We need an autonomous patrol rover for the outdoor sites our guard customers look after: solar parks, depots, substations. It does its rounds alone at walking pace, day and night, watches all round, and can light people up and talk to them. When a fence alarm goes it should get there at 25 km/h on the site road. We'd build about 30 a year.

The ground is gravel and wet grass. Fully loaded it has to climb 20 % on grass and hold there with the power off. On a 20 % side slope the camera and load must stay within 3° of upright, or the pictures and maps are no use. Clipping a 150 mm kerb with one wheel at walking pace mustn't bend anything. Keep 180 mm clear under the body, standing loaded, and the main camera at least 1.2 m up. Customers add up to 80 kg of their own equipment on top. Their frames take six M8 screws, in two rows 240 mm apart at a pitch of 140 mm, with the centre of mass up to 120 mm above the feet.

It runs 12 hours on a charge at 400 W average, on 48 V like our chargers, and is IP65. It rides in a box trailer, 2.4 m long, 1.5 m wide and 1.7 m high inside, and I've budgeted 220 kg without load for the ramp. One technician must be able to swap the battery without lifting it, and tow a dead rover away. A hand stop has to cut the drive even if one part of the stop circuit has failed. We have a general workshop that cuts, forms, machines, welds and prints, plus the usual outside firms for castings, forgings, mouldings, extrusions, circuit boards and coating.

**Design reasoning**

**Keeping 80 kg upright on a side slope**

The side slope decides this machine. 20 % is 11.3°, and a body fixed to its axles leans all of it. Driven suspension could level it, but across a 1,180 mm track that takes 236 mm of height difference, all day, from the battery. Levelling only the mast leaves the load tilted. So I hang the body: a narrow tub under two crossbeams, free to roll on a lengthwise axis 665 mm above the ground, with the battery in its floor.

By my tally the body is 138 kg, with its centre about 115 mm under the axis: 138 × 9.81 × 0.115 = 156 N m/rad, or 2.7 N m a degree. The load's centre, 120 mm over feet at 625 mm, lies above the axis and takes away 1.1. What is left is little against friction, so the wheels help. Each beam end carries a cranked leg, and at its knee the wheel leans about an axis that dips 45° and passes 248 mm under the contact patch. On the slope the ground pushes a laden wheel sideways with 159 N on a lever of 176 mm, and that 28 N m tips it toward upright. A push-pull cable, on 59 mm at the body and 92 mm at the knuckle, ties lean to roll. I estimate 4.7 N m a degree in all, 4.2 laden, still to be tested. There is no roll motor, and rubber stops end the swing at 25°.

**Power and steering past three hinges**

I tally 250 kg empty, 330 kg laden. 20 % takes 635 N and grass, at 0.08, another 254 N. A central motor would have to send its torque through kingpin, knee and arm at every corner; a hub motor needs only a cable that bends. Four at 63 N m on a 275 mm radius push 916 N continuously and 1,382 N at their 95 N m peak. The price is about 15 kg in each wheel.

Skid steering would drag each 809 N wheel sideways with some 650 N, and put 114 N m on every lean axis. So the whole leg steers on its kingpin, which meets the ground 64 mm inside and 49 mm ahead of the front contact patch. Turning two braked wheels on the spot takes about 51 N m at the servo; it gives 36 continuously and 80 at peak. Both axles steer, with the same parts turned half round.

The 465 mm arm has a 150 N/mm coil-over with a lever of 113 mm, so 8.9 N/mm at the wheel. The full load sinks it 22 mm, and there are 120 mm of bump travel. Each axle has its own spring-applied brake circuit: 33 bar on a 25 mm piston is 1.62 kN, and two pads at 0.4 and 80 mm, on two discs, hold 207 N m. The slope asks 175.

**What a kerb does to the legs**

Rolling a 550 mm wheel up 150 mm takes 809 N × tan 63° = 1.6 kN; for walking pace I take 2.7 kN. That hub is 707 mm from the roll axis, so the pivot sees 1.9 kN m. Two tapered roller bearings with their lines of pressure 66 mm apart take 29 kN each, against 71 kN static. The 40 mm shaft, bored 20, sees 324 MPa in quenched and tempered 42CrMo4. The beam is a welded box 56 × 60 mm and sees about 77 MPa in bending beside its boss. The 809 N on the wheel add 19, and the twist, 2.7 kN × 390 mm, puts 35 in shear on the webs: at worst √(96² + 3 × 35²), about 114 MPa. The one-sided axle, 25 mm with a 12 mm bore for the motor cable, sees 140 MPa at its sleeve.

The fork is worse off. The kingpin's lower cheek takes 16.7 kN, and 30 mm away, where the webs end, 8 × 56 mm of plate alone would see 120 MPa. Welded 6061 yields at about 115. So a 4 mm plate, bevelled all round, is welded on the outside of each cheek, for 120 × 8/12 = 80 MPa. The upper cheek, at 16.7 − 2.7 = 14 kN, would see 100 without it, and sees 67. The same blow puts 178 N m back on the steering servo, 2.2 times its peak torque, so I specify a gearbox rated for shocks of 250 N m.

**Thirty a year: cut, weld, then bore**

Thirty sets are too few for dies or moulds, so the structure is 6061-T6 plate, tube and bar, cut, rolled and welded. Welds pull, so bearing seats and fork bores are finished afterwards. Knee and arm share one pin, and the kingpin is the same but 8 mm longer, for its thicker cheeks. The 72 mm boss enters a 76 mm fork, and a bush in one cheek and the pin's sliding collar in the other clamp the inner rings, so no fork needs an exact width. Folded boxes, trays and belly are 5052-H32, which bends well. The big covers are vacuum-formed ABS on simple tools; the leg guards are printed ASA.

I buy what others do better: motor stators and magnets, rims, tyres, dampers, brake calipers, servos, lidar, computers and the pan-tilt camera. Its 3.3 kg pods sit within about 10 mm of the tilt axis, 0.3 N m against 3. The mast rises from the tail and leans 25° forward, which puts the camera over the middle and leaves the deck for the load.

**Weather, wires and the pack**

A sealed tub would need a gasket round a battery opening 634 mm long and would keep the heat in. I let the tub drain and seal each unit. Motor cables and brake hoses leave by glands, loop to the legs and run down them in clips. A plug under each arm lets the wheel come off.

The frame is welded first; trays, shelf and deck go in, then shafts and servos, mast, belly and skins. The beams go on with their legs and wheels, then the tie rods, and the pack comes last, from below on its tray. It must drop 178 mm to clear the belly, which leaves about 65 mm for the jack, and less with a load on the deck. Stop buttons open two contactors in series and release both brake springs. For towing, an eye screws into either end, and a 13 mm socket reaches the brake releases through two plugged holes in the left skin.

**Against the brief**

- 25 km/h: met; 290 rpm gives 30.
- 20 % climb on grass: to be tested. It takes 889 N of 916, only 3 % in hand before the motors use their peak, and the tyres need a grip of 0.28.
- Holding with the power off: met in brake torque, by either axle alone; the tyres' grip on wet grass is to be tested.
- Within 3° on the side slope: to be tested; I expect about 1°. A full load fixed 25 mm off centre would list the body 4.7° (19.6 N m over 4.2) and break the limit, so loads must be balanced. Three slotted bars on the deck let them slide up to 25 mm either way until the body hangs level, 5.4 mm for each degree of list. The bars' screws lie between the load's feet, so a closed load has to come off to be shifted.
- Kerb: met as calculated in the fork, with 80 MPa in its lower cheek against 115; still open in the beam, the legs and the servo. The beam's 114 MPa leaves nothing for a harder blow, so it needs thicker webs, and the legs' stress beside their bosses has to be worked out. The servo takes 178 N m on a gearbox specified for shocks of 250, 1.4 times a blow that I only guess, and its maker has still to confirm that rating in the 86 mm case; a wider one would need a new head plate.
- 180 mm under the body: met, about 220 standing loaded; it falls to 123 at full bump.
- Main camera: met, 1.37 m loaded.
- View all round: to be tested, with three fixed cameras at 120°, the panning head and the lidar.
- Lighting people up: to be tested, with six floodlights. Talking to them: met, as the horn has a live voice input beside its stored warnings. It takes the main computer's thirteenth socket, as the other twelve are in use. How far speech carries is to be tested.
- 80 kg on six M8 threads: met, in the slotted bars, which are 12 mm high. Headroom is only about 135 mm under the horn and 245 mm beside it.
- 12 hours: met only with a new, warm pack. 4.8 kWh over 400 W is exactly 12, without reserve. Electronics, released brakes and infrared lamps draw 260 W, which leaves 140 for driving. On grass the empty rover needs 196 N × 1.2 m/s = 235 W, so it has to stand for part of each round. Age and cold take capacity from any pack, so this one must be larger, which adds to the mass.
- 48 V: met. IP65: to be tested, unit by unit.
- Trailer: met, 2.07 × 1.31 × 1.51 m with the wheels straight and the camera at its tallest angle.
- 220 kg: missed by about 30. Can the trailer have a ramp rated for 300 kg, to leave room for errors in my tally? If not, the whole rover must be redesigned 30 kg lighter, as frame and legs together hardly weigh more than that.
- Battery swap: to be tested with a low jack.
- Towing: missed if the rover dies in a turn. Without power the steering servos' brakes stay locked, so it won't tow straight; they need a hand release, which isn't in the model yet.
- Stop with one fault: met by the circuit, as either contactor alone cuts the drive.
- 30 a year: met; nothing needs a hard tool.

One more trade-off: steering and roll share the room beside the tub. The inner wheel turns 23° near level but only about 13° with the body swung 11° toward it, so the rover turns wider downhill on a side slope.

**Not ready for kerbs or the ramp**

Besides the work on beam, legs, pack and steering brakes, two answers hold up the release: the servo maker's about the gearbox, and yours about the ramp. The rover stays off kerbs until the first is settled and beam and legs are strong enough, and off the ramp until the second. The model that follows has nothing yet to make it 30 kg lighter.

design.py (build123d, millimetres) builds the pieces and their assembly, and ends with product, the parts list, where each made piece names the folder of its shop programs. Its other words: bodies: what moves as one, the first standing still; joins: how the copies of a body hold; joints: a tree, each at 0 in the pose drawn; stops: copies that meet at the end of a range; loops: pins that close a linkage; couples: gears, screws, belts and cables; rolls: how it runs on the floor; springs: their two ends; cables: drawn only; order: each copy with the way it comes from, and how far; show: about six seconds of the product at work; along: threaded on before the wire is fixed; bends: pressed aside as the other moves; carries: the load of its use; yearly: how many are made in a year; spec: the ratings, loads, sizes and flows of such a product; drives: what moves each axis; tools: tool points with their payload. Part 1 of 5:

FILE: design.py
"""Autonomous patrol rover on a pendular chassis.

The body hangs under two crossbeams that roll about one lengthwise axis. At each beam end a leg steers on a leaning
kingpin; at its knee a knuckle leans the wheel, and a sprung arm runs out to the hub motor. Push-pull cables lean the
wheels with the body. The front is toward -y; the rear running gear is the front one, turned half round.
"""

from collections import defaultdict
from functools import cache
from itertools import cycle
from math import acos, asin, atan, atan2, ceil, cos, degrees, hypot, radians, sin, sqrt, tan

from build123d import *


# ---------------------------------------------------------------- axes
TRACK, WHEELBASE, TYRE_D = 1180, 1520, 550
ROLL_Z, BEAM_Y = 665, 809
KINGPIN_X, KINGPIN_Z, KINGPIN_TILT = 338, 702, 15
LEAN_DIP = 45  # the lean axis passes 250 under the contact patch, so on a slope the ground rights the wheels, and they help the body to hang plumb
KNEE_BACK, KNEE_DROP, LEG_SLOPE = 606, 468, 33  # in the leg's plane: the knee from the kingpin's middle, and the leg's lower straight from the kingpin's direction
ARM_X, ARM_L = 470, 465
PAN_Y, TILT_Z = -40, 1388
ROLL_RANGE, ARM_RANGE, CRANK_RANGE, TILT_RANGE = 25, (-5, 15), 42, (-20, 90)  # the arms from full droop to full bump

# ---------------------------------------------------------------- fits and standard parts
CLEAR = {3: 3.4, 4: 4.5, 5: 5.5, 6: 6.6, 8: 9}  # ISO 273, medium
SINK = {6: 13.5, 8: 18}  # for ISO 10642
PITCH = {3: 0.5, 4: 0.7, 5: 0.8, 6: 1, 8: 1.25, 10: 1.5, 12: 1.75, 20: 1.5}
WASHER_T = 1.6  # ISO 7089, M6 and M8
CLINCH_HOLE = 6.4  # self-clinching nut M5
PRESS, SHRINK, SLIP, LEAD_IN = 0.02, 0.08, 0.03, 0.5  # bearings against a shoulder; pieces that the fit alone holds
BUSH_PRESS, WARM_PRESS = 0.05, 0.04  # steel in aluminium; the hub bearings grip to 84 C, and the winding's thermistor keeps the covers under 70
DOWEL_D, DOWEL_L, DOWEL_SLIP_D = 4, 10, 4.02  # ISO 2338
DIAMOND_D, DIAMOND_LAND, DIAMOND_W = 3.94, 1, 3  # the second pin of each pair takes up 0.15 in the holes' distance
CORD, CORD_SEAT = 1.5, 2.1  # O-rings lie in a chamfer, squeezed 18 %
PIVOT_BEARING, KNEE_BEARING, ROLL_BEARING, HUB_BEARING = 4204, 5004, 32008, 6205  # double rows where a wheel's moment passes: balls at the arm, rollers at knee and kingpin; tapered rollers for the beam
BEARINGS = {4204: (20, 47, 18, 28.6), 5004: (20, 42, 30, 28), 32008: (40, 68, 19, 54), 6205: (25, 52, 15, 33.6)}  # bore, outside, width, inner ring
CUP_W, CUP_ANGLE, CONE_CORNER = 14.5, 14, 1.2  # of the tapered bearing
HUB_SEAL, ROLL_SEAL = (32, 45, 7), (50, 68, 8)  # DIN 3760
ROLL_SEAL_PROUD = 0.5  # their lips face the weather, and their backs stand clear of the cones
SHOULDER = 3  # of a bearing's seat
KEY_W, KEY_H, KEY_SEAT, KEY_RISE = 8, 7, 4, 3.3  # DIN 6885 A

# ---------------------------------------------------------------- pivots: knee and arm share their pieces, and the kingpin all but a longer pin and bush
BOSS_D, BOSS_L, BOSS_GAP, CHEEK_T = 60, 72, 2, 8
FORK_IN = BOSS_L / 2 + BOSS_GAP
FORK_OUT = FORK_IN + CHEEK_T
CAP_D, CAP_T = 40, 6
PIN_D, FORK_BORE, PIN_FLOAT = 20, 25, 0.8  # the pin's head stands clear, so a fork may come from the welder that much wide

# ---------------------------------------------------------------- wheel and hub motor, z outward from the wheel's middle
RIM_LIP_R, RIM_SEAT_R, RIM_WELL_R, RIM_W, RIM_T = 194, 178, 170, 47, 3  # rim 14 x 1.85
TYRE_BEAD_R, CARCASS_R, KNOB_H, KNOB, KNOB_ROWS = 174.4, 45, 9, 19, 56
VALVE_D, VALVE_ANGLE = 7.7, 35  # 8V1, where the spokes part
SPOKES, SPOKE_D, SPOKE_HOLE, SPOKE_LEAD, SPOKE_CIRCLE, SPOKE_STAGGER = 36, 2.6, 3.2, 5, 216, 3
SPOKE_SINK, SPOKE_SINK_TILT = 4.4, 15  # on both sides, which leaves a land of 1.5 inside the elbow; the inner one leans toward the rim, so that its tool passes the other flange
RING_D, RING_BORE, RING_W, FLANGE_D, FLANGE_T = 202, 180, 44, 228, 3
COVER_SCREWS, COVER_CIRCLE, COVER_RIM_Z, COVER_FACE_Z, COVER_FACE_D = 9, 191, 34, 46, 168
JACK_THREADS, COVER_FLOAT, HUB_FLOAT = 3, 0.5, 0.3  # to push a cover off; end play of the magnet ring and of the outer bearing
HUB_BEARING_Z, HUB_BORE, NOSE_D, NOSE_Z = 40, 45, 62, 62
DISC_D, DISC_T, DISC_Z, DISC_BOSS_D, DISC_CIRCLE, DISC_SCREWS = 180, 3, 64, 78, 64, 6
STATOR_D, STATOR_BORE, STACK, SLOTS, MAGNETS, WINDING_H = 165.6, 128, 54, 51, 46, 7
CARRIER_T, CARRIER_SEAT, CARRIER_SPOKES = 24, 30, 6
AXLE_D, AXLE_BORE, AXLE_BORE_L, AXLE_END, AXLE_THREAD = 25, 12, 117, -143, 20
GUIDE_THREAD = (8, 16)  # in the axle's tip, for the mandrel that leads the stator between the magnets
BUNG_D, BUNG_L, MOTOR_PLUG, MOTOR_PLUG_X = 12.8, 10, (17.5, 70), 128  # the plug passes the axle's nut and sleeve
AXLE_KEYS = ((0, 22, CARRIER_SEAT), (-100, 36, AXLE_D))  # middle, length, shaft
AXLE_SLOT, AXLE_SLOT_PAST = (-27, 24, 11), 1  # the leads' way out of the bore: middle, length, width, and depth past the axis
SLEEVE_D, SLEEVE_FROM, SLEEVE_TO, NUT_Z = 55, -143, -75, -129
AXLE_NUT, THRUST_T, JACK_SCREWS, JACK_CIRCLE = (44, 9), 3, 4, 32  # set screws in the nut tension the axle
HALL_RS, HALL_ANGLE, HALL_LEAD_R, THERMISTOR_AT = (65, 84), 52, 70, (72, 123)
HALL_BODY, HALL_NOTCH, HALL_LEG_PITCH = (1.5, 4, 3), (1.7, 4.1, 5), 1.27  # radial, round, along the axle

# ---------------------------------------------------------------- arm, knuckle and their links
ARM_TUBE, PLATE_T = 40, 6
ARM_WALL = 4
SHOCK_EYE, SHOCK_TOP = (218, 46), (387, 95)  # from the hub, as the arm stands: the eyes on the arm and on the knuckle
CALIPER_ANGLE, CALIPER_HOLES = 48, ((62, -26), (62, 26))
BAR, BAR_L, BAR_BEVEL = 45, 185, 11  # bevelled, to pass under the tub at full lock
HORN_BROW, HORN_CROOK, HORN_CHIN, HORN_EYE_R = (-78, 44, 24), (-6, 72, -35), (-45, 26), 13  # the cheek's front corner and its crook (x, y, radius); its lower corner (x, radius)
CABLE_LEVER, DAMPER_LEVER = 92, 115
DAMPER_TUBE_L, DAMPER_ROD_L, DAMPER_STAND = 118, 118, 30  # it stands off, to cross the cable's eye close to the leg and clear of the swinging tub
LINK_W, LINK_PIN, PIN_THREAD, SHOCK_HOLE = 20, 10, 14, 8.2
EYE_R, CABLE_ROD_D, DAMPER_ROD_D, CONDUIT_D = 11.5, 10, 8, 12
LUG_T, LUG_L, LUG_FOOT, LUG_REACH, CABLE_LUG_UP, DAMPER_LUG_UP = 16, 36, 50, 74, 140, 210
DAMPER_LUG_BACK = 10  # the upper lug follows the leg, and its spacer is that much shorter
BUFFER_ARM, BUFFER_ARM_GAP, DAMPER_LUG_L = (90, 10), 8, 30  # that lug reaches on past the damper, and carries the leg's buffer
LEG_BUFFER, BUFFER_STUD, HORN_BUFFER = (30, 25), 10, (30, 20, 18)  # across and high; across the base and the tip, and high
SWIVEL_OFFSET, CABLE_ROD_L, CABLE_SLEEVE = 16, 136, (-58, 64)  # the sleeve's nose and tail, from its swivel

# ---------------------------------------------------------------- leg
LEG_W, LEG_DEPTH, LEG_T = 54, 56, 4
LEG_UNDER, LEG_OVER, LEG_RISE, LEG_INNER_R, LEG_OUTER_R = -30, 24, 7, 110, 190
KNEE_R, KNEE_TOP, KNEE_ROOF, KNEE_INNER = 36, 82, 58, 30  # the roof is stiff, so that the leg's weld bears all round
LEG_FORWARD = 11  # of the roof's middle, where the leg stands on it
KNEE_FLOOR, KNEE_LIP, KNEE_CORNER = BOSS_D / 2 + 1, 8, 11  # the pocket for the knuckle
KNEE_RELIEF = (70, 22)  # the roof steps up at its inner edge, where the knuckle's bar rises at full lean: height, and reach from the axis
VENT_D, KNEE_VENT_UP, WEB_VENT_X, MAST_VENTS, LEG_VENTS = 5, 36, 138, (150, 200), (150, 400)
GUARD_T, GUARD_SKIRT, GUARD_GAP, GUARD_SEAM = 3, 34, 0.3, 0.8
GUARD_SEAMS = (32, 242, 442, 593, 744)  # along the leg's back
STEER_BALL = (105, 14, -56)  # along the leg, up the kingpin, outward; at this height the rod takes out the steer that leaning gives
STEER_LUG, STEER_LUG_NOSE = (30, 12), 13
CLIP_UPS, ARM_CLIPS = (250, 465), (110, 290)  # cable clips: up the leg from the knee, and under the arm from the hub

# ---------------------------------------------------------------- beam and steering
BEAM_W, BEAM_H, BEAM_END_D, WEB_T, WEB_END = 56, 60, 72, 6, 30
WEB_MOUTH = (14, 12)  # the fork's mouth in each web: depth, corner radius
CHEEK_PLATE = (4, 70, 3)  # welded on the outside of each cheek: thickness, reach from the kingpin, bevel
KINGPIN_OUT = FORK_OUT + CHEEK_PLATE[0]
WEB_GAP, BULKHEAD_BACK = 42, 50  # between the webs; from the kingpin to the plate that closes the box
BEAM_BENDS = {1: 150, -1: 65}  # inside radius of the upper and the lower strap
# A blow at one hub acts on the roll pivot with a lever of 707. The two tapered bearings stand back to back, their lines of pressure 66 apart,
# and bear 6.6 kN at the hub; the shaft, used as sold (hardened and tempered, 30 HRC), sees 600 MPa at 5 kN.
ROLL_BOSS_D, ROLL_BOSS_L = 84, 90
ROLL_PILOT, ROLL_FLANGE, ROLL_CIRCLE, ROLL_SCREWS, ROLL_FILLET, ROLL_BORE = ROLL_SEAL[0], (88, 10), 72, 6, 1, (20, 95)
GUSSET_X, GUSSET, GUSSET_T = 55, (80, 85), 6  # from each rail up to the head plate: length, height
TOW_Z, TOW_THREAD, TOW_EYE = 575, (10, 17), (45, 25, 8)  # DIN 580 M10: ring outside and inside, collar
HEAD_Y, HEAD_T, HEAD_W, HEAD_BOTTOM, HEAD_SHOULDER, HEAD_NECK = 778, 20, 184, 556, 766, 100
BUFFER_X, BUFFER_D, BUFFER_L, BUFFER_PIN = 76, 24, 25, 12
ROLL_LEVER, CABLE_PIN_X = 59, 14
HANGER_X, HANGER, HANGER_L, HANGER_PITCH = 138, 25, 52, 36
ROLL_SCALE, READ_HEAD, READ_HEAD_UP, READ_SCREW_X, READ_WAY = (10, 1.5, 60), (24, 14, 14), 51.5, 8, 7  # the scale's width, thickness and arc
SERVO_Z, SERVO, SERVO_L, SERVO_HOLES, SERVO_CAP = 763, 86, 57, 34.8, (60, 66, 60)  # NEMA 34 flange
SERVO_OUT, SERVO_PLUG, ENCODER_PLUG = 60, 45, (30, -35)  # from the flange to the output's face, and to the sockets
CRANK_T, CRANK_PIN_X, CRANK_CIRCLE, CRANK_PILOT = 10, 15, 34, 16
BALL_D, BALL_W, ROD_END_L, TIE_ROD_D, TIE_ROD_GAP, TIE_ROD_THREAD = 18, 20, 46, 14, 30, 22
PEDESTAL_W, PEDESTAL_L, PEDESTAL_ROOF, PEDESTAL_SKIRT, PEDESTAL_SCREW_Z = 112, 78, 4, 35, 18
LIDAR_D, LIDAR_H, LIDAR_BACK, LIDAR_PLATE_T = 103, 74, 46, 5
LIDAR_PINS, PLATE_PIN_X, PLATE_SCREW_X = 88.9, 20, 44  # the puck's two dowel holes, and the plate's fixings

# ---------------------------------------------------------------- body
TUB_FRONT, TUB_REAR, TUB_BOTTOM, TUB_TOP, TUB_R, TUB_W = -757, 660, 250, 610, 140, 338
FRAME_T, FRAME_BORDER, SKIN_T, SKIN_INSET, SHEET_T, BEND_R = 8, 45, 2, 8, 3, 4
WALL_X = TUB_W / 2 + FRAME_T + SKIN_T
FRAME_POST, FRAME_FOOT = (40, 440), (283, 357, 395)  # the posts' width above a height; lower down they spread from and to, behind the legs' buffers
CROSS, CROSS_WALL, CROSS_HOLE_X = 30, 5, 150
WALL_SCREWS, WALL_SCREW_Z, WALL_TAB, WALL_TAB_ZS = 6, 549, (30, 20, 8), (402, 440, 520)  # a row along the top of both end walls, and down the rear one's edges
RAIL, RAIL_X, RAIL_WAY, HATCH_Y = 40, 70, 14, 310
BATTERY, BATTERY_STEP, BATTERY_POSTS, BATTERY_SCREWS = (270, 530, 175), (160, 60, 45), (-50, 0, 50), (110, 240)
SILL_Y, SILL_BOLT_XS, BATTERY_TRAY, SHELF_PILLAR = 300, (-110, 0, 110), (296, 632), 165  # the pack comes down between the sills on its tray
TRAY_YS, TRAY_W, TRAY_T = {"Power tray": (-610, -346), "Rear tray": (346, 505)}, 330, 5
FLOOR_Z = TUB_BOTTOM + SHEET_T + CROSS
WALL_TUBE_Z = TUB_TOP - RAIL - CROSS / 2
SKIN_SCREWS = ((-735, 440), (-690, 300), (-570, 270), (-260, 270), (0, 270), (260, 270), (560, 288), (633, 420), (-325, 520), (325, 520))
SKIN_WINDOWS = ((-545, 440, -360, 530), (-250, 435, 195, 572), (360, 440, 455, 572))  # behind the side covers
COVER_WALL, COVER_LOW, COVER_HIGH = 3, 45, 100  # the wall as formed, and the pillars under its two faces
COVER_GAP = 0.3
COVER_PILLARS = ((-570, 525, COVER_LOW), (-450, 555, COVER_LOW), *[(y, z, COVER_HIGH) for y in (-275, 220) for z in (495, 545)], (480, 525, COVER_LOW))
HOOD_Y, HOOD_WALL, HOOD_SIZE, HOOD_PILLARS = -290, 3.3, (330, 400), (-110, 110)
DECK_REAR, DECK_SCREW_YS = 270, (-735, -420, -90, 75, 240)
DECK_BEAM, LOAD_X, LOAD_Y, LOAD_PITCH, LOAD_THREAD = (20, 25), 120, 100, 140, 16  # three beams under the deck, with six M8 threads for the load's bars
LOAD_BAR, LOAD_SLIDE, BAR_SCREW_X, BAR_SINK = (270, 30, 12), 25, 60, (17, 6.5)  # the bars have the load's own six threads, and slide that far either way; their slots are sunk for washer and head: width, depth
AERIALS = ((-95, -165), (95, -165), (112, -380))  # under the hood: radio stop, router, mesh radio
BOX_Z, BOX, BOX_PILLAR, BOX_PILLARS = 446, (256, 122), 60, (113, 46)
REAR_BOX_DROP, BOX_EDGE, INLET_Z = 100, 20, 372  # the rear box reaches further down, and its lid has the charging inlet
CONTROLLER_X, CONTROLLER, CONTROLLER_ROW_X, PLUG_L = 73, (76, 66, 42), 52, 35  # its sockets stand in a row in its base, and reach through the wall into the tub
BUTTON_XS, BUTTON_OUT, BUTTON_L = (55, 88), 35, 13  # stop and reset, on top of the rear box
HEADLAMP, HEADLAMP_X, HEADLAMP_Z, HEADLAMP_OUT = (35, 35, 164), 165, 432, 68
BRACKET_ZS, BRACKET_TOP = (402, 490), 500
HOSE_GLAND, MOTOR_GLAND, LAMP_GLAND, SERVO_GLAND = (28, 522), (116, 522), (153, HEADLAMP_Z), (0, 590)
GLAND_HOLE, PANEL_HOLE = 16.2, 22.3  # M16; IEC 60947-5-1
IMU_Y, STAND, STAND_FOOT, STAND_PITCH = -602, (104, 112, 60), 32, 24  # width, height, depth

# ---------------------------------------------------------------- tail and mast
BASE_T, BASE_BOLT_YS = 8, (365, 570)
TAIL_W, TAIL_FROM, TAIL_TO, TAIL_TOP, TAIL_R = 344, 290, 652, 695, 12
MAST, MAST_WALL, MAST_LEAN, MAST_FOOT_Y, MAST_TOP, CROWN_T, CROWN_D = 70, 4, 25, 398, 1062, 12, 226
POST, POST_CORE, POST_X, POST_Y, POST_L, BEACON_POST_L, BEACON_PLATE_D = 40, 6.8, 128, 626, 517, 192, 120
POST_HOLLOW, POST_HOLLOW_AT = 6, 14.5  # in the extrusion's corners
RADIO_Y, STOP_AT, ISOLATOR_AT, SOCKET_AT = 530, (128, 470), (335, 654), (-112, 656)
LAMP_RING_Y, LAMP_RING_D, LAMP_RING_WALL, LAMP_RING_HS, LAMP_PLATE_T, LAMPS, LAMP_EAR = -12, 200, 5, (77, 95), 5, 6, 25
FLOOD, INFRARED = (86, 56, 60), (66, 62, 48)  # width, height, depth
LAMP_DROPS = (38, 56)  # of each row, under its ring's top
LAMP_HOLE, LOOM_HOLE = 8.5, 25  # for the cables
STUD_ANGLES = (30, 150, 270)  # three studs hold both lamp rings under the crown plate
COLLAR_D, COLLAR_TOP_D, COLLAR_H, COLLAR_WALL, COLLAR_ROOF = 218, 206, 129, 6, 6
HEAD_PILLAR, HEAD_WAY = (20, 10), 12  # tubes in the collar carry the camera head; a key reaches their screws through the lamp plates
INSERTS = {4: (5.6, 8.1), 6: (8, 12.7)}  # heat-set: hole and length
COLLAR_SCREW_R, COLLAR_SCREW_ANGLES = 66, (90, 210, 330)
DOME_ANGLES, DOME_Z, DOME_FLAT, DOME_D, DOME_H, DOME_SCREW, DOME_FOOT, DOME_WALL = (270, 30, 150), 71, 78, 96, 26, 37, 6, 10
SEAM = 0.8  # width and depth of the joints in bought cases
HEAD_D, HEAD_BASE_H, HEAD_CIRCLE, NECK_W, DRUM_D = 158, 48, 101.6, 72, 178
POD_SECTIONS = ((37, 182, 178, 0, 0, 84), (54, 182, 166, 0, 2, 74), (80, 180, 142, -1, 5, 54), (132, 168, 114, -5, 7, 38), (146, 150, 96, -6, 8, 35), (151, 122, 70, -6, 8, 30))  # x, length, height, y, z, radius
WINDOW, WINDOW_X, WINDOW_Y, POD_SEAM_Z = (78, 74), 88, -97, 14
HORN_Y, HORN_DROP, HORN_MOUTH, HORN_DRIVER_D, HORN_STRAP = -15, 74, (166, 118), 92, 40

# ---------------------------------------------------------------- electronics: length, width, height; sockets; places on the shelf or a tray
UNITS = {
    "Main computer": ((190, 130, 60), 13, (-95, -185)), "Vision computer": ((130, 110, 55), 5, (-100, 5)), "Network switch": ((190, 70, 30), 7, (-100, 195)),
    "Router": ((110, 80, 30), 3, (105, -220)), "Safety relay": ((110, 45, 70), 11, (110, -60)),
    "Converter 24 V": ((90, 70, 40), 3, (-125, -535), (-108, 425)), "Converter 12 V": ((80, 70, 40), 4, (-125, -415)), "Contactor": ((60, 50, 70), 4, (-62, -545), (105, -550)),
    "Fuse holder": ((70, 36, 36), 2, (-62, -440)), "Fuse block": ((160, 80, 40), 17, (20, -475)), "Brake actuator": ((100, 80, 100), 3, (105, -425), (105, 425)),
}
RELEASE_HEX, RELEASE_OUT, RELEASE_WAY = 13, 16, 25  # each brake actuator's release screw, and the plugged hole for a socket spanner in the left skin
SOCKET_D, SOCKET_L, SOCKET_PITCH = 16, 6, 25  # room for sealed plugs 20 across, which aren't drawn
UNIT_EAR, UNIT_EAR_T, UNIT_SEAT = 12, 3, 12  # each unit stands on a rim of that width, over a window that lets the air at its base
RADIO, IMU = (110, 90, 96), (56, 50, 58)
BOARD, BOARD_AT, BOARD_HOLES, BOARD_LIFT, BOARD_T = (90, 130), (102, 140), (39, 59), 10, 1.6
CASE, CASE_WALL, CASE_LID, CASE_SCREWS, CASE_EAR_Y = (125, 175, 52), 6, 4, (56, 81), 94
BOARD_PLUGS = [*[(-25, 15 * k - 45) for k in range(7)], (35, 0)]  # supply, two headlamps, floodlights, infrared lamps, horn, beacon; control
CASE_GLANDS = [(x + 10 * (-1) ** k * (x < 0), y) for k, (x, y) in enumerate(BOARD_PLUGS)]

# ---------------------------------------------------------------- frames of the front corner on the +x side
LEG_YAW = degrees(atan(sin(radians(KINGPIN_TILT)) * tan(radians(LEAN_DIP))))  # lays the lean axis in the leg's plane
LEAN_SLOPE = degrees(asin(cos(radians(KINGPIN_TILT)) * sin(radians(LEAN_DIP))))
LEG_MITRE = LEAN_SLOPE - LEG_SLOPE  # the leg's end lies on the knee housing's roof
WORLD = Location()
SIDEWAYS = Plane.YZ.location  # x to the rear, y up, z to the +x side
KINGPIN = Pos(KINGPIN_X, -BEAM_Y, KINGPIN_Z) * Rot(0, -KINGPIN_TILT, 0)
LEG = KINGPIN * Rot(0, 0, -LEG_YAW) * SIDEWAYS
KNEE_IN_LEG = Pos(KNEE_BACK, -KNEE_DROP) * Rot(0, 0, LEAN_SLOPE)
FOOT_IN_LEG = KNEE_IN_LEG * Pos(-LEG_FORWARD, KNEE_TOP) * Rot(0, 0, -LEG_MITRE) * Pos(0, -KNEE_TOP)
KNEE = LEG * KNEE_IN_LEG  # x along the lean axis, y to the housing's roof
FOOT = LEG * FOOT_IN_LEG  # y up the leg's middle
KNUCKLE = Pos(KNEE.position) * SIDEWAYS * Rot(0, 0, LEAN_DIP)
ARM = Pos(ARM_X, -WHEELBASE / 2, TYRE_D / 2) * SIDEWAYS
WHEEL = ARM * Pos(0, 0, TRACK / 2 - ARM_X)
BEAM = Pos(0, -BEAM_Y, ROLL_Z) * Plane.XZ.location  # x across, y up, z to the front
HEAD = Pos(0, -HEAD_Y, ROLL_Z) * Plane.XZ.location


def spot(frame, *xyz):
    return (frame * Pos(*xyz)).position


def within(frame, point):
    return spot(frame.inverse(), point)


def polar(radius, angle):
    return radius * cos(radians(angle)), radius * sin(radians(angle))


def facing(point, way):
    return Plane(Vector(point), z_dir=Vector(way)).location


ARM_PIVOT = within(KNUCKLE, spot(ARM, ARM_L, 0, 0))
SHOCK_ENDS = spot(ARM, *SHOCK_TOP, 0), spot(ARM, *SHOCK_EYE, 0)
HORN_EYE = within(KNUCKLE, SHOCK_ENDS[0])
LINK_LIFT = WASHER_T + LINK_W / 2
LINK_PLANE = BAR / 2 + LINK_LIFT
DAMPER_STANDS = (DAMPER_STAND - DAMPER_LUG_BACK, DAMPER_STAND)  # on the leg, on the knuckle
TIE_BALL = spot(LEG, *STEER_BALL)
CRANK_DROP = SERVO_Z - TIE_BALL.Z
CRANK_BALL = Vector(CRANK_PIN_X, HEAD_T + SERVO_OUT + CRANK_T + BALL_W / 2 - HEAD_Y, TIE_BALL.Z)
TIE_ROD_L = (TIE_BALL - CRANK_BALL).length - 2 * TIE_ROD_GAP
BUFFER_UP = (BEAM_H + BUFFER_D) / 2 / cos(radians(ROLL_RANGE)) + BUFFER_X * tan(radians(ROLL_RANGE))
DECK_Z, BASE_Z = TUB_TOP + SHEET_T, TUB_TOP + BASE_T
COLLAR_Z = MAST_TOP + CROWN_T
STUD_R = LAMP_RING_D / 2 - LAMP_RING_WALL - 3.2
LAMP_FLOOR_Z = MAST_TOP - sum(LAMP_RING_HS) - 2 * LAMP_PLATE_T


def mast_y(z):
    return MAST_FOOT_Y - (z - BASE_Z) * tan(radians(MAST_LEAN))


def shock_length(swing):
    return (SHOCK_ENDS[0] - spot(ARM * Pos(ARM_L, 0) * Rot(0, 0, -swing) * Pos(-ARM_L, 0), *SHOCK_EYE, 0)).length


# ---------------------------------------------------------------- sketches
LOW = (Align.CENTER, Align.CENTER, Align.MIN)
HIGH = (Align.CENTER, Align.CENTER, Align.MAX)
CUT = Mode.SUBTRACT


def closed(bends):
    """A face from corners, each one point or the three points of an arc, with straight lines between them."""
    with BuildSketch() as sketch:
        with BuildLine():
            for here, after in zip(bends, bends[1:] + bends[:1]):
                if len(here) == 3:
                    ThreePointArc(*here)
                if (here[-1] - after[0]).length > 1e-6:
                    Line(here[-1], after[0])
        make_face()
    face = sketch.sketch.face()
    return face if face.normal_at().Z > 0 else -face


def outline(*corners):
    """A polygon through (x, y) or, for a rounded corner, (x, y, radius)."""
    points, bends = [Vector(c[0], c[1]) for c in corners], []
    for k, (point, corner) in enumerate(zip(points, corners)):
        if len(corner) < 3 or not corner[2]:
            bends.append((point,))
            continue
        back, on = (points[k - 1] - point).normalized(), (points[(k + 1) % len(points)] - point).normalized()
        half = acos(back.dot(on)) / 2
        reach, middle = corner[2] / tan(half), (back + on).normalized() * corner[2] * (1 / sin(half) - 1)
        bends.append((point + back * reach, point + middle, point + on * reach))
    return closed(bends)


def belt(*circles):
    """The outline of a belt laid anticlockwise round circles (x, y, radius); it passes inside those of negative radius."""
    normals = [degrees(atan2(b[1] - a[1], b[0] - a[0]) - acos((a[2] - b[2]) / hypot(b[0] - a[0], b[1] - a[1]))) for a, b in zip(circles, circles[1:] + circles[:1])]
    bends = []
    for k, (x, y, r) in enumerate(circles):
        turn = (normals[k] - normals[k - 1]) % 360 - 360 * (r < 0)
        bends.append(tuple(Vector(x, y) + Vector(polar(r, normals[k - 1] + turn * f)) for f in ((0, 0.5, 1) if r else (0,))))
    return closed(bends)


def shifted(path, by):
    """The corners (x, y, radius) of a path that runs at a distance to the left of the given one."""
    points = [Vector(c[0], c[1]) for c in path]
    ways = [(b - a).normalized() for a, b in zip(points, points[1:])]
    corners = []
    for point, corner, a, b in zip(points, path, ways[:1] + ways, ways + ways[-1:]):
        moved = point + Vector(-a.Y - b.Y, a.X + b.X) * by / (1 + a.dot(b))
        corners.append((moved.X, moved.Y, corner[2] - by * (1 if a.cross(b).Z > 0 else -1) if len(corner) > 2 else 0))
    return corners


def folded(path, thickness):
    """The section of a bent sheet with one face on the path and the metal to its left (to its right if negative)."""
    return outline(*path, *shifted(path, thickness)[::-1])


def half_section(*corners):
    """An outline of (radius, z), to be revolved about z."""
    return Plane.XZ * outline(*corners)


def octagon(width, height, corner):
    w, h = width / 2, height / 2
    return outline((w, corner - h), (w, h - corner), (w - corner, h), (corner - w, h), (-w, h - corner), (-w, corner - h), (corner - w, -h), (w - corner, -h))


def window(x0, y0, x1, y1, radius=15):
    return outline((x0, y0, radius), (x1, y0, radius), (x1, y1, radius), (x0, y1, radius))


def holes(d, places, depth=None):
    """Holes in the piece that is being built: through along z, or down each place's z to a depth."""
    with Locations(*places):
        if depth:
            Cylinder(d / 2, depth, align=HIGH, mode=CUT)
        else:
            Cylinder(d / 2, 400, mode=CUT)


def tapped(d, places, depth):
    """Blind threads at their major diameter, with the tap drill's hole four pitches deeper."""
    holes(d, places, depth)
    holes(round(d - PITCH[d], 1), places, depth + 4 * PITCH[d])


def ring_of(count, circle, z=0, start=0):
    return [Pos(*polar(circle / 2, start + 360 * k / count), z) for k in range(count)]


def four(x, y):
    return [(i * x, j * y) for i in (-1, 1) for j in (-1, 1)]


OVER = Rot(180, 0, 0)


# ================================================================ pivots
def bearing_housing(outside, bearing, stock, length=BOSS_L, seal=0, press=PRESS):
    """With stock left in its seats, it is the boss as it goes to the welder."""
    seat, width, end = (BEARINGS[bearing][1] - press) / 2, BEARINGS[bearing][2] + seal, length / 2
    side = [(seat - SHOULDER, end - width), (seat - stock, end - width), (seat - stock, end - LEAD_IN - stock), (seat + LEAD_IN, end), (outside / 2 - 1, end), (outside / 2, end - 1)]
    return half_section(*side, *[(r, -z) for r, z in side[::-1]])


def bush(outside, bore, length):
    r, inner, end, edge = outside / 2, bore / 2, length / 2, 0.3
    side = [(inner, end - edge), (inner + edge, end), (r - edge, end), (r, end - edge)]
    return half_section(*side, *[(x, -z) for x, z in side[::-1]])


@cache
def make_pivot_boss(stock=0):
    with BuildPart() as boss:
        revolve(bearing_housing(BOSS_D, PIVOT_BEARING, stock), Axis.Z)
    return boss.part


@cache
def make_knee_boss(stock=0):
    with BuildPart() as boss:
        revolve(bearing_housing(BOSS_D, KNEE_BEARING, stock), Axis.Z)
    return boss.part


def spacer_section(outside, bearing, over=BOSS_L):
    """It lies between the inner rings; its rib keeps it on the boss's axis until the pin is in."""
    bore, seat, width, _ = BEARINGS[bearing]
    inner, rib, end = bore / 2 + 0.1, seat / 2 - SHOULDER - 0.25, over / 2 - width
    side = [(inner, end - LEAD_IN), (inner + LEAD_IN, end), (outside / 2, end), (outside / 2, 2.5), (rib - LEAD_IN, 2.5), (rib, 2.5 - LEAD_IN)]
    return half_section(*side, *[(r, -z) for r, z in side[::-1]])


@cache
def make_pivot_spacer():
    with BuildPart() as spacer:
        revolve(spacer_section(27, PIVOT_BEARING), Axis.Z)
    return spacer.part


@cache
def make_knee_spacer():
    with BuildPart() as spacer:
        revolve(spacer_section(27, KNEE_BEARING), Axis.Z)
    return spacer.part


def pivot_bush(out):
    """Pressed into one cheek from inside; z = 0 is the face that the inner ring is clamped on."""
    bore, seat, end = PIN_D / 2, (FORK_BORE + BUSH_PRESS) / 2, out - BOSS_L / 2 - 0.5
    with BuildPart() as piece:
        revolve(half_section((bore, LEAD_IN), (bore + LEAD_IN, 0), (14, 0), (15, 1), (15, BOSS_GAP), (seat, BOSS_GAP), (seat, end - LEAD_IN), (seat - LEAD_IN, end), (bore, end)), Axis.Z)
    return piece.part


@cache
def make_pivot_bush():
    return pivot_bush(FORK_OUT)


@cache
def make_kingpin_bush():
    return pivot_bush(KINGPIN_OUT)


def pivot_pin(out):
    """Its collar slides through one cheek and clamps the bearings to the other, whatever the fork's width."""
    r, collar, ring, head = (PIN_D - SLIP) / 2, (FORK_BORE - SLIP) / 2, BOSS_L / 2, out + PIN_FLOAT
    tip = 1 - out  # it stays short of the cap
    with BuildPart() as pin:
        revolve(half_section((0, tip), (r - 1, tip), (r, tip + 2), (r, ring), (collar - LEAD_IN, ring), (collar, ring + 1), (collar, head), (CAP_D / 2, head), (CAP_D / 2, head + 2),
                             (CAP_D / 2 - 7, head + CAP_T), (0, head + CAP_T)), Axis.Z)
        tapped(8, [Pos(0, 0, tip) * OVER], 18)
    return pin.part


@cache
def make_pivot_pin():
    return pivot_pin(FORK_OUT)


@cache
def make_kingpin():
    return pivot_pin(KINGPIN_OUT)


@cache
def make_pivot_cap():
    with BuildPart() as cap:
        revolve(half_section((CLEAR[8] / 2, 0), (CAP_D / 2, 0), (CAP_D / 2, 2), (CAP_D / 2 - 7, CAP_T), (SINK[8] / 2, CAP_T), (CLEAR[8] / 2, CAP_T - (SINK[8] - CLEAR[8]) / 2)), Axis.Z)
    return cap.part


# ================================================================ wheel and hub motor
def spoke_frames():
    """For each spoke: its head on the flange, and its nipple's seat in the rim, z along the spoke toward the rim."""
    frames = []
    for k in range(SPOKES):
        angle, side, lead = 360 * k / SPOKES, (-1) ** k, SPOKE_LEAD * (-1) ** (k // 2)
        hub, rim = Vector(polar(SPOKE_CIRCLE / 2, angle + lead)), Vector(polar(RIM_WELL_R, angle))
        head = Plane(hub + Vector(0, 0, side * RING_W / 2), x_dir=rim - hub, z_dir=(0, 0, side)).location
        elbow, seat = spoke_line()[1:]
        frames.append((head, facing(spot(head, seat), spot(head, seat) - spot(head, elbow))))
    return frames


def spoke_line():
    reach = (Vector(polar(SPOKE_CIRCLE / 2, SPOKE_LEAD)) - Vector(RIM_WELL_R, 0)).length
    return Vector(0, 0, 0), Vector(0, 0, -FLANGE_T - SPOKE_D), Vector(reach, 0, SPOKE_STAGGER - RING_W / 2)


ELBOW_SINKS = [head * Pos(0, 0, -FLANGE_T) * OVER * Rot(0, SPOKE_SINK_TILT, 0) for head, _ in spoke_frames()]


@cache
def make_spoke():
    head, elbow, seat = spoke_line()
    with BuildPart() as spoke:
        with BuildLine() as wire:
            FilletPolyline(head, elbow, seat, radius=SPOKE_D)
        with BuildSketch():
            Circle(SPOKE_D / 2)
        sweep(path=wire.line)
        revolve(half_section((0, -SPOKE_SINK / 2), (2.4, 2.4 - SPOKE_SINK / 2), (1.6, 0.6), (0, 0.6)), Axis.Z)
    return spoke.part


@cache
def make_nipple():
    with BuildPart() as nipple:
        revolve(half_section((SPOKE_D / 2, -12), (2.2, -12), (2.2, 0), (3.6, 0), (3.6, 1.5), (2.5, 2.5), (SPOKE_D / 2, 2.5)), Axis.Z)
    return nipple.part


@cache
def make_rim():
    w = RIM_W / 2
    tyre_side = [(RIM_WELL_R + 0.8, 10), (RIM_SEAT_R, 15), (RIM_SEAT_R, w), (RIM_LIP_R - 3, w), (RIM_LIP_R, w + 3)]
    hub_side = [(RIM_LIP_R, w + 7, 1.5), (RIM_LIP_R - 6, w + 6, 4), (RIM_SEAT_R - 4, w + 4, 5), (RIM_WELL_R - RIM_T, 12, 8)]
    side = tyre_side + hub_side
    seats = [seat for _, seat in spoke_frames()]
    with BuildPart() as rim:
        revolve(half_section(*side, *[(c[0], -c[1], *c[2:]) for c in side[::-1]]), Axis.Z)
        holes(4.8, [seat * Pos(0, 0, 1) for seat in seats], 8)
        holes(7.6, [seat * Pos(0, 0, 4) for seat in seats], 4)
        holes(8.3, [VALVE_AT], 6)
    return rim.part


VALVE_AT = facing((*polar(RIM_WELL_R + 0.8, VALVE_ANGLE), 0), (*polar(1, VALVE_ANGLE), 0))


@cache
def make_valve():
    """z points into the tyre; its cap is on."""
    r = VALVE_D / 2
    with BuildPart() as valve:
        revolve(half_section((0, -34), (r - 0.6, -34), (r, -33), (r, 0), (8, 0), (8, 1), (5, 2.5), (0, 2.5)), Axis.Z)
    return valve.part


@cache
def make_tyre():
    middle, w, wall = TYRE_D / 2 - KNOB_H - CARCASS_R, RIM_W / 2, 6
    bead = [(RIM_LIP_R - 1, w - wall), (TYRE_BEAD_R, w - wall), (TYRE_BEAD_R, w), (RIM_LIP_R - 2.8, w), (RIM_LIP_R + 0.5, w + 3)]
    rows = ((-46, 0, 46), (-70, -23, 23, 70))
    with BuildPart() as tyre:
        with BuildSketch(Plane.XZ.rotated((0, 0, 180 / KNOB_ROWS))):
            with BuildLine():
                outer = Spline(*[Vector(middle, 0) + Vector(polar(CARCASS_R, a)) for a in range(120, -121, -20)])
                inner = ThreePointArc(*[Vector(middle, 0) + Vector(polar(CARCASS_R - wall, a)) for a in (-115, 0, 115)])
                Polyline(inner @ 1, *bead, outer @ 0)
                Polyline(inner @ 0, *[(r, -z) for r, z in bead], outer @ 1)
            make_face()
        revolve(axis=Axis.Z)
        with Locations(*[Rot(0, 0, 360 * k / KNOB_ROWS) * Pos(middle, 0) * Rot(0, a, 0) * Pos(CARCASS_R + KNOB_H - 6, 0) for k in range(KNOB_ROWS) for a in rows[k % 2]]):
            Box(12, KNOB + 3, KNOB - 2)
    return tyre.part


@cache
def make_motor_ring():
    end, bore = RING_W / 2, RING_BORE / 2
    side = [(bore, end - CORD_SEAT), (bore + CORD_SEAT, end), (FLANGE_D / 2, end), (FLANGE_D / 2, end - FLANGE_T), (RING_D / 2, end - FLANGE_T)]
    with BuildPart() as ring:
        revolve(half_section(*side, *[(r, -z) for r, z in side[::-1]]), Axis.Z)
        with Locations(*[head for head, _ in spoke_frames()]):
            CounterSinkHole(SPOKE_HOLE / 2, SPOKE_SINK / 2, FLANGE_T, 90)
        with Locations(*[at * Pos(0, 0, 1) for at in ELBOW_SINKS]):
            Cone(0, SPOKE_SINK / 2 + 1, SPOKE_SINK / 2 + 1, align=HIGH, mode=CUT)
        tapped(4, [turn * at for turn in (WORLD, OVER) for at in ring_of(COVER_SCREWS, COVER_CIRCLE, end)], 10)
    return ring.part


def motor_cover(nose_d, nose_z, mouth, room):
    """Both covers: a pilot on the magnet ring's end, a rim that closes on an O-ring, a dish, and a nose with the bearing's seat."""
    pilot, joint, floor, dish = (RING_BORE - 0.05) / 2, RING_W / 2, STACK / 2 + room, HALL_RS[1] + 1.5
    seat, shoulder = (BEARINGS[HUB_BEARING][1] - WARM_PRESS) / 2, HUB_BEARING_Z + BEARINGS[HUB_BEARING][2]
    return half_section(
        (dish, floor), (pilot, floor), (pilot, joint + LEAD_IN), (pilot + LEAD_IN, joint), (RING_D / 2, joint), (RING_D / 2, COVER_RIM_Z), (RING_BORE / 2, COVER_RIM_Z),
        (COVER_FACE_D / 2 + 2, COVER_FACE_Z - 2), (COVER_FACE_D / 2 - 2, COVER_FACE_Z), (nose_d / 2, COVER_FACE_Z), (nose_d / 2, nose_z - 1), (nose_d / 2 - 1, nose_z),
        (HUB_BORE / 2 + mouth, nose_z), (HUB_BORE / 2, nose_z - mouth), (HUB_BORE / 2, shoulder), (seat, shoulder), (seat, HUB_BEARING_Z + LEAD_IN), (seat + LEAD_IN, HUB_BEARING_Z),
        (dish - 4, HUB_BEARING_Z), (dish, HUB_BEARING_Z - 4))


def cover_holes():
    holes(CLEAR[4], ring_of(COVER_SCREWS, COVER_CIRCLE))
    holes(5, ring_of(JACK_THREADS, COVER_CIRCLE, start=180 / JACK_THREADS))


@cache
def make_outer_cover():
    """The magnet ring is pushed against it while its glue is wet."""
    with BuildPart() as cover:
        revolve(motor_cover(NOSE_D, NOSE_Z, CORD_SEAT, 0), Axis.Z)
        cover_holes()
    return cover.part


@cache
def make_inner_cover():
    with BuildPart() as cover:
        revolve(motor_cover(DISC_BOSS_D, DISC_Z, LEAD_IN, COVER_FLOAT), Axis.Z)
        cover_holes()
        tapped(5, ring_of(DISC_SCREWS, DISC_CIRCLE, DISC_Z), 11)
    return cover.part


@cache
def make_hub_cap():
    plug = (HUB_BORE + SHRINK) / 2
    with BuildPart() as cap:
        revolve(half_section((0, -6), (plug - LEAD_IN, -6), (plug, -5.5), (plug, 0), (NOSE_D / 2 - 1, 0), (NOSE_D / 2 - 1, 3), (NOSE_D / 2 - 2, 4), (24, 4), (22, 2), (0, 2)), Axis.Z)
    return cap.part


@cache
def make_axle():
    """Both bearings slide on: the inner one is clamped to its shoulder by the nut, the outer one floats."""
    r, seat, tip, thread = (AXLE_D - SLIP) / 2, (CARRIER_SEAT + SHRINK) / 2, HUB_BEARING_Z + BEARINGS[HUB_BEARING][2], AXLE_THREAD / 2
    with BuildPart() as axle:
        revolve(half_section(
            (0, AXLE_END), (thread - 1, AXLE_END), (thread, AXLE_END + 1), (thread, NUT_Z + 3), (r - 1, NUT_Z + 3), (r, NUT_Z + 4), (r, -HUB_BEARING_Z),
            (seat - LEAD_IN, -HUB_BEARING_Z), (seat, 1 - HUB_BEARING_Z), (seat, CARRIER_T / 2), (19, CARRIER_T / 2), (19, CARRIER_T / 2 + 4), (seat, CARRIER_T / 2 + 4), (seat, HUB_BEARING_Z - HUB_FLOAT),
            (r, HUB_BEARING_Z - HUB_FLOAT), (r, tip - 1), (r - 1, tip), (0, tip)), Axis.Z)
        tapped(GUIDE_THREAD[0], [Pos(0, 0, tip)], GUIDE_THREAD[1])
        holes(AXLE_BORE, [Pos(0, 0, AXLE_END) * OVER], AXLE_BORE_L)
        with Locations((0, 0, AXLE_END + AXLE_BORE_L)):
            Cone(AXLE_BORE / 2, 0, AXLE_BORE / 2 * tan(radians(20)), align=LOW, mode=CUT)
        for z, length, d in AXLE_KEYS:
            with BuildSketch(Plane.YZ.offset(d / 2 - KEY_SEAT)), Locations((0, z)):
                SlotOverall(length, KEY_W, rotation=90)
            extrude(amount=10, mode=CUT)
        with BuildSketch(Plane.YZ.offset(AXLE_SLOT_PAST)), Locations((0, AXLE_SLOT[0])):
            SlotOverall(*AXLE_SLOT[1:], rotation=90)
        extrude(amount=-20, mode=CUT)
    return axle.part


@cache
def make_stator_carrier():
    with BuildPart() as carrier:
        Cylinder((STATOR_BORE - 0.05) / 2, CARRIER_T)
        with BuildSketch() as windows:
            Circle(STATOR_BORE / 2 - 7)
            Circle(CARRIER_SEAT / 2 + 10, mode=CUT)
            for k in range(CARRIER_SPOKES // 2):
                Rectangle(STATOR_BORE, 9, rotation=360 * k / CARRIER_SPOKES, mode=CUT)
            fillet(windows.vertices(), 9.5)
        extrude(amount=CARRIER_T, both=True, mode=CUT)
        holes(CARRIER_SEAT, [WORLD])
        Box(CARRIER_SEAT / 2 + KEY_RISE, KEY_W, CARRIER_T, align=(Align.MIN, Align.CENTER, Align.CENTER), mode=CUT)
    return carrier.part


# Three Hall sensors face the magnets from every third tooth, 480 electrical degrees apart; seen from the inner cover.
HALL_STEP = 480 / (MAGNETS / 2)
HALL_R = STATOR_D / 2 - HALL_NOTCH[0] + HALL_BODY[0] / 2
HALL_ANGLES = [90 + k * HALL_STEP for k in (1, 0, -1)]
HALL_SEATS = [Rot(0, 0, angle) * Pos(HALL_R, 0, STACK / 2 - HALL_NOTCH[2]) for angle in HALL_ANGLES]


@cache
def make_stator():
    with BuildPart() as stator:
        with BuildSketch():
            Circle(STATOR_D / 2)
            Circle(STATOR_BORE / 2, mode=CUT)
            with PolarLocations(STATOR_D / 2, SLOTS, 270 + 180 / SLOTS):
                Rectangle(28, 3, mode=CUT)
        extrude(amount=STACK / 2, both=True)
        with Locations(*[OVER * seat * Pos(-HALL_BODY[0] / 2, 0) for seat in HALL_SEATS]):
            Box(*HALL_NOTCH, align=(Align.MIN, Align.CENTER, Align.MIN), mode=CUT)
    return stator.part


@cache
def make_hall_sensor():
    """Its legs pass the winding and are soldered in the board, which they set."""
    with BuildPart() as sensor:
        Box(*HALL_BODY, align=LOW)
        with GridLocations(1, HALL_LEG_PITCH, 1, 3):
            Box(0.4, 0.4, HALL_NOTCH[2] + WINDING_H + BOARD_T + 1, align=LOW)
    return sensor.part


@cache
def make_thermistor():
    with BuildPart() as bead:
        with BuildSketch():
            SlotOverall(8, 4, rotation=90)
        extrude(amount=2.5)
    return bead.part


@cache
def make_winding_head():
    with BuildPart() as head:
        revolve(half_section((STATOR_BORE / 2 + 2, 0), (STATOR_D / 2 - 3, 0), (STATOR_D / 2 - 3, WINDING_H, 4), (STATOR_BORE / 2 + 2, WINDING_H, 2)), Axis.Z)
        with PolarLocations(STATOR_D / 2 - 3, SLOTS):
            Box(22, 1.5, 3 * WINDING_H, mode=CUT)
    return head.part


@cache
def make_magnet_ring():
    with BuildPart() as ring:
        with BuildSketch():
            Circle((RING_BORE - 0.1) / 2)
        extrude(amount=STACK / 2, both=True)
        chamfer(ring.edges().filter_by(GeomType.CIRCLE), LEAD_IN)
        with BuildSketch():
            Circle(STATOR_D / 2 + 0.7)
            with PolarLocations(STATOR_D / 2 + 1, MAGNETS):
                Rectangle(5.4, 1.2)
        extrude(amount=STACK / 2, both=True, mode=CUT)
    return ring.part


@cache
def make_hall_board():
    with BuildPart() as board:
        revolve(Plane.XZ.rotated((0, 0, 90 - HALL_ANGLE / 2)) * outline((HALL_RS[0], 0), (HALL_RS[1], 0), (HALL_RS[1], BOARD_T), (HALL_RS[0], BOARD_T)), Axis.Z, HALL_ANGLE)
        holes(0.75, [seat * Pos(0, k * HALL_LEG_PITCH) for seat in HALL_SEATS for k in (-1, 0, 1)])
    return board.part


@cache
def make_seal_sleeve():
    with BuildPart() as sleeve:
        revolve(bush(HUB_SEAL[0], AXLE_D, -SLEEVE_TO - HUB_BEARING_Z - BEARINGS[HUB_BEARING][2]), Axis.Z)
    return sleeve.part


@cache
def make_shaft_seal(bore, outside, width):
    lip, case = bore / 2, outside / 2
    with BuildPart() as seal:
        revolve(half_section((lip, 0), (lip + 1, 0), (lip + 1.5, width - 2), (case - 1.5, width - 2), (case - 1.5, 0), (case, 0), (case, width), (lip + 1, width), (lip, 2)), Axis.Z)
    return seal.part


@cache
def make_brake_disc():
    with BuildPart() as disc:
        with BuildSketch():
            Circle(DISC_D / 2)
            Circle(25, mode=CUT)
            with PolarLocations(56, 12):
                RectangleRounded(20, 15, 5, mode=CUT)
        extrude(amount=DISC_T)
        holes(CLEAR[5], ring_of(DISC_SCREWS, DISC_CIRCLE))
    return disc.part


CALIPER_FOOT = ARM_TUBE / 2 + CHEEK_T
DISC_IN_ARM = TRACK / 2 - ARM_X - DISC_Z - DISC_T


@cache
def make_caliper():
    """x runs out from the axle; z is the arm's."""
    with BuildPart() as caliper:
        extrude(Pos(0, 0, CALIPER_FOOT) * belt((*CALIPER_HOLES[0], 8), (92, -18, 12), (92, 18, 12), (*CALIPER_HOLES[1], 8)), 12)
        with BuildSketch(Plane.XY.offset(CALIPER_FOOT)), Locations((88, 0)):
            RectangleRounded(36, 56, 12)
        extrude(amount=40)
        with Locations((84, 0, CALIPER_FOOT + 40)):
            Cylinder(14, 3, align=LOW)
        with Locations((0, 0, DISC_IN_ARM + DISC_T / 2)):
            Cylinder(DISC_D / 2 + 2, DISC_T + 0.6, mode=CUT)
        with Locations(facing((106, 0, CALIPER_FOOT + 10), (1, 0, 0))):
            Cylinder(6, 8, align=LOW)
        holes(6, [Pos(*at, CALIPER_FOOT + 12) for at in CALIPER_HOLES], 12)
    return caliper.part


# ================================================================ swing arm, from the hub's axis toward the knee
@cache
def make_arm_tube():
    with BuildPart() as tube:
        with BuildSketch(Plane.YZ.offset(sqrt(SLEEVE_D**2 - ARM_TUBE**2) / 2 + 1)):
            Rectangle(ARM_TUBE, ARM_TUBE)
            Rectangle(ARM_TUBE - 2 * ARM_WALL, ARM_TUBE - 2 * ARM_WALL, mode=CUT)
        extrude(amount=ARM_L - (sqrt(SLEEVE_D**2 - ARM_TUBE**2) + sqrt(BOSS_D**2 - ARM_TUBE**2)) / 2 - 2)
        holes(SLEEVE_D, [WORLD])
        holes(BOSS_D, [Pos(ARM_L, 0)])
        holes(4, [facing((x, -ARM_TUBE / 2, 0), (0, -1, 0)) for x in ARM_CLIPS], ARM_WALL)
    return tube.part

@cache
def make_axle_sleeve(stock=0):
    r, bore = SLEEVE_D / 2, AXLE_D / 2
    with BuildPart() as sleeve:
        revolve(half_section((bore - stock, NUT_Z), (23, NUT_Z), (23, SLEEVE_FROM), (r - 1, SLEEVE_FROM), (r, SLEEVE_FROM + 1), (r, SLEEVE_TO - 1), (r - 1, SLEEVE_TO), (bore + LEAD_IN, SLEEVE_TO), (bore - stock, SLEEVE_TO - LEAD_IN - stock)), Axis.Z)
        Box(bore + KEY_RISE, KEY_W, -SLEEVE_FROM, align=(Align.MIN, Align.CENTER, Align.MAX), mode=CUT)
    return sleeve.part


@cache
def make_shock_lug():
    x, y = SHOCK_EYE
    with BuildPart() as lug:
        extrude(belt((x - 36, -6, 4), (x + 24, -6, 4), (x, y, 13)), PLATE_T / 2, both=True)
        holes(SHOCK_HOLE, [Pos(x, y)])
    return lug.part


@cache
def make_caliper_bracket():
    eyes = [spot(Rot(0, 0, CALIPER_ANGLE), *at) for at in CALIPER_HOLES]
    with BuildPart() as bracket:
        extrude(belt((18, -10, 2), (70, -8, 4), (eyes[0].X, eyes[0].Y, 11), (eyes[1].X, eyes[1].Y, 11), (4, 22, 2)), CHEEK_T / 2, both=True)
        holes(SLEEVE_D, [WORLD])
        holes(CLEAR[6], eyes)
    return bracket.part


SHOCK_SEATS, SHOCK_TUBE_L, SHOCK_ROD_L, SHOCK_ROD_D = (34, 28), 104, 130, 12
SPRING_D, SPRING_WIRE, SPRING_TURNS, BUMPER = 48, 10, 7, (28, 28)


@cache
def make_shock_body():
    """From its upper eye along x. The piston meets the bore's ends at the arm's full bump and droop."""
    long, short = (shock_length(swing) - SHOCK_ROD_L for swing in ARM_RANGE)
    seat, rim, guide = SHOCK_SEATS[0], (SPRING_D + SPRING_WIRE) / 2, SHOCK_ROD_D / 2 + 0.05
    with BuildPart() as shock:
        revolve(outline((6, 0), (6, 10), (16, 15), (seat - 7, 15), (seat - 7, rim), (seat, rim), (seat, 15), (SHOCK_TUBE_L, 15), (SHOCK_TUBE_L, guide),
                        (long + 8, guide), (long + 8, 12), (short, 12), (short, 0)), Axis.X)
        Cylinder(12, 24)
        Cylinder(10, 2 * FORK_IN - 0.2)
        holes(8.1, [WORLD])
    return shock.part


@cache
def make_shock_rod():
    seat, rim, r = SHOCK_SEATS[1], (SPRING_D + SPRING_WIRE) / 2, SHOCK_ROD_D / 2
    with BuildPart() as rod:
        revolve(outline((6, 0), (6, 9), (seat - 8, 11), (seat - 4, rim), (seat, rim), (seat, r), (SHOCK_ROD_L - 8, r), (SHOCK_ROD_L - 8, 11.95), (SHOCK_ROD_L, 11.95), (SHOCK_ROD_L, 0)), Axis.X)
        Cylinder(12, 24)
        Cylinder(7.5, ARM_TUBE - 0.2)
        holes(8.1, [WORLD])
    return rod.part


@cache
def make_shock_spring():
    """150 N/mm, and 12.5 longer when free: it holds the empty rover as drawn, and gives 3 degrees to the full load."""
    length = shock_length(0) - sum(SHOCK_SEATS)
    with BuildPart() as spring:
        with BuildLine():
            coil = Helix(length / SPRING_TURNS, length, SPRING_D / 2)
        with BuildSketch(Plane(coil @ 0, z_dir=coil % 0)):
            Circle(SPRING_WIRE / 2)
        sweep(path=coil, is_frenet=True)
        Box(2 * SPRING_D, 2 * SPRING_D, length, align=LOW, mode=Mode.INTERSECT)
    return spring.part


@cache
def make_shock_bumper():
    """On the rod, inside the spring; it takes the last 6 degrees of bump."""
    (d, length), r = BUMPER, SHOCK_ROD_D / 2
    with BuildPart() as bumper:
        revolve(half_section((r, 0), (d / 2, 0), (d / 2, length / 2), (d / 2 - 4, length), (r, length)), Axis.Z)
    return bumper.part


# ================================================================ knuckle: x along the lean axis, z outward
@cache
def make_knuckle_bar():
    with BuildPart() as bar:
        with BuildSketch(Plane.XY.offset(-BAR_L)):
            Rectangle(BAR, BAR)
        extrude(amount=BAR_L - sqrt(BOSS_D**2 - BAR**2) / 2 - 1)
        chamfer(bar.edges().filter_by(Axis.Z).group_by(Axis.X)[-1], BAR_BEVEL)
        holes(BOSS_D, [Rot(0, 90, 0)])
        tapped(8, [facing((BAR / 2, 0, -lever), (1, 0, 0)) for lever in (CABLE_LEVER, DAMPER_LEVER)], PIN_THREAD)
    return bar.part


@cache
def make_knuckle_cheek():
    """Its horn is a triangle, 60 wide at the root, and passes in front of the leaning leg; its crook sees 85 MPa at full bump. The upper prong is short, to pass under the tub at full lock."""
    half, prong, (chin_x, chin_r) = BAR / 2, BAR / 2 + 8, HORN_CHIN
    with BuildPart() as cheek:
        with BuildSketch():
            add(belt((half - BAR_BEVEL - 2, 2 - prong, 2), (0, prong - 2, 2), HORN_CROOK, (HORN_EYE.X, HORN_EYE.Y, HORN_EYE_R), HORN_BROW, (chin_x, chin_r - prong, chin_r)))
            with Locations((half, 0)):
                Rectangle(2 * BAR + 0.1, BAR + 0.1, mode=CUT)
        extrude(amount=CHEEK_T / 2, both=True)
        holes(FORK_BORE, [Pos(ARM_PIVOT.X, ARM_PIVOT.Y)])
        holes(SHOCK_HOLE, [Pos(HORN_EYE.X, HORN_EYE.Y)])
    return cheek.part


def link_eye():
    Cylinder(EYE_R, 12)
    Cylinder(8, LINK_W - 0.2)
    holes(LINK_PIN + 0.1, [WORLD])


@cache
def make_damper_tube():
    guide = DAMPER_ROD_D / 2 + 0.05
    with BuildPart() as tube:
        revolve(outline((7, 0), (7, 5), (16, 5), (19, 9), (DAMPER_TUBE_L, 9), (DAMPER_TUBE_L, guide), (14, guide), (14, 0)), Axis.X)
        link_eye()
    return tube.part


def link_rod(d, length):
    revolve(outline((7, 0), (7, 5.5), (14, 5.5), (14, d / 2), (length, d / 2), (length, 0)), Axis.X)
    link_eye()


@cache
def make_damper_rod():
    with BuildPart() as rod:
        link_rod(DAMPER_ROD_D, DAMPER_ROD_L)
    return rod.part


@cache
def make_cable_sleeve():
    """The end fitting of a push-pull cable, with its swivel eye beside it."""
    (nose, tail), guide, socket = CABLE_SLEEVE, CABLE_ROD_D / 2 + 0.05, CONDUIT_D / 2 + 0.1
    with BuildPart() as sleeve:
        link_eye()
        revolve(Pos(0, -SWIVEL_OFFSET) * outline((nose, 0), (nose, 6.5), (-16, 6.5), (-16, 9), (16, 9), (16, 7.5), (tail, 7.5), (tail, 0)), Axis((0, -SWIVEL_OFFSET, 0), (1, 0, 0)))
        holes(2 * guide, [facing((tail, -SWIVEL_OFFSET, 0), (1, 0, 0))], tail - nose)
        holes(2 * socket, [facing((tail, -SWIVEL_OFFSET, 0), (1, 0, 0))], tail + 14)
    return sleeve.part


@cache
def make_cable_rod():
    with BuildPart() as rod:
        link_rod(CABLE_ROD_D, CABLE_ROD_L)
    return rod.part


# ================================================================ leg: x to the rear from the kingpin, y up the kingpin
def leg_line(height, rise, side, radius, start=0, short=0):
    """The leg's back or belly: out from the kingpin, round the arch, and down to the knee housing."""
    end, slope = spot(FOOT_IN_LEG, side * LEG_DEPTH / 2, KNEE_TOP + (side * LEG_DEPTH / 2 + short) * tan(radians(LEG_MITRE))), tan(radians(90 - LEG_SLOPE))
    x = (end.Y + slope * end.X - height) / (slope + tan(radians(rise)))
    return [(start, height + start * tan(radians(rise))), (x, height + x * tan(radians(rise)), radius), (end.X, end.Y)]


LEG_START = sqrt(BOSS_D**2 - (LEG_W - 2 * LEG_T) ** 2) / 2
LEG_BACK = leg_line(LEG_OVER, LEG_RISE, 1, LEG_OUTER_R, LEG_START + 1)
LEG_BELLY = leg_line(LEG_UNDER, 0, -1, LEG_INNER_R, LEG_START + 1, LEG_T)


def on_back(distance):
    """A place on the leg's back, that far from its start: x along it, z out of it."""
    start, corner = (Vector(c[0], c[1]) for c in LEG_BACK[:2])
    turn = LEG_RISE + 90 - LEG_SLOPE
    straight = (corner - start).length - LEG_OUTER_R * tan(radians(turn / 2))
    angle = min(max(degrees((distance - straight) / LEG_OUTER_R), 0), turn)
    centre = Pos(start) * Rot(0, 0, LEG_RISE) * Pos(straight, -LEG_OUTER_R)
    return centre * Rot(0, 0, -angle) * Pos(distance - straight - radians(angle) * LEG_OUTER_R, LEG_OUTER_R) * Rot(-90, 0, 0)


GUARD_SCREWS = [(on_back(a + 45), on_back(b - 45)) for a, b in zip(GUARD_SEAMS, GUARD_SEAMS[1:])]
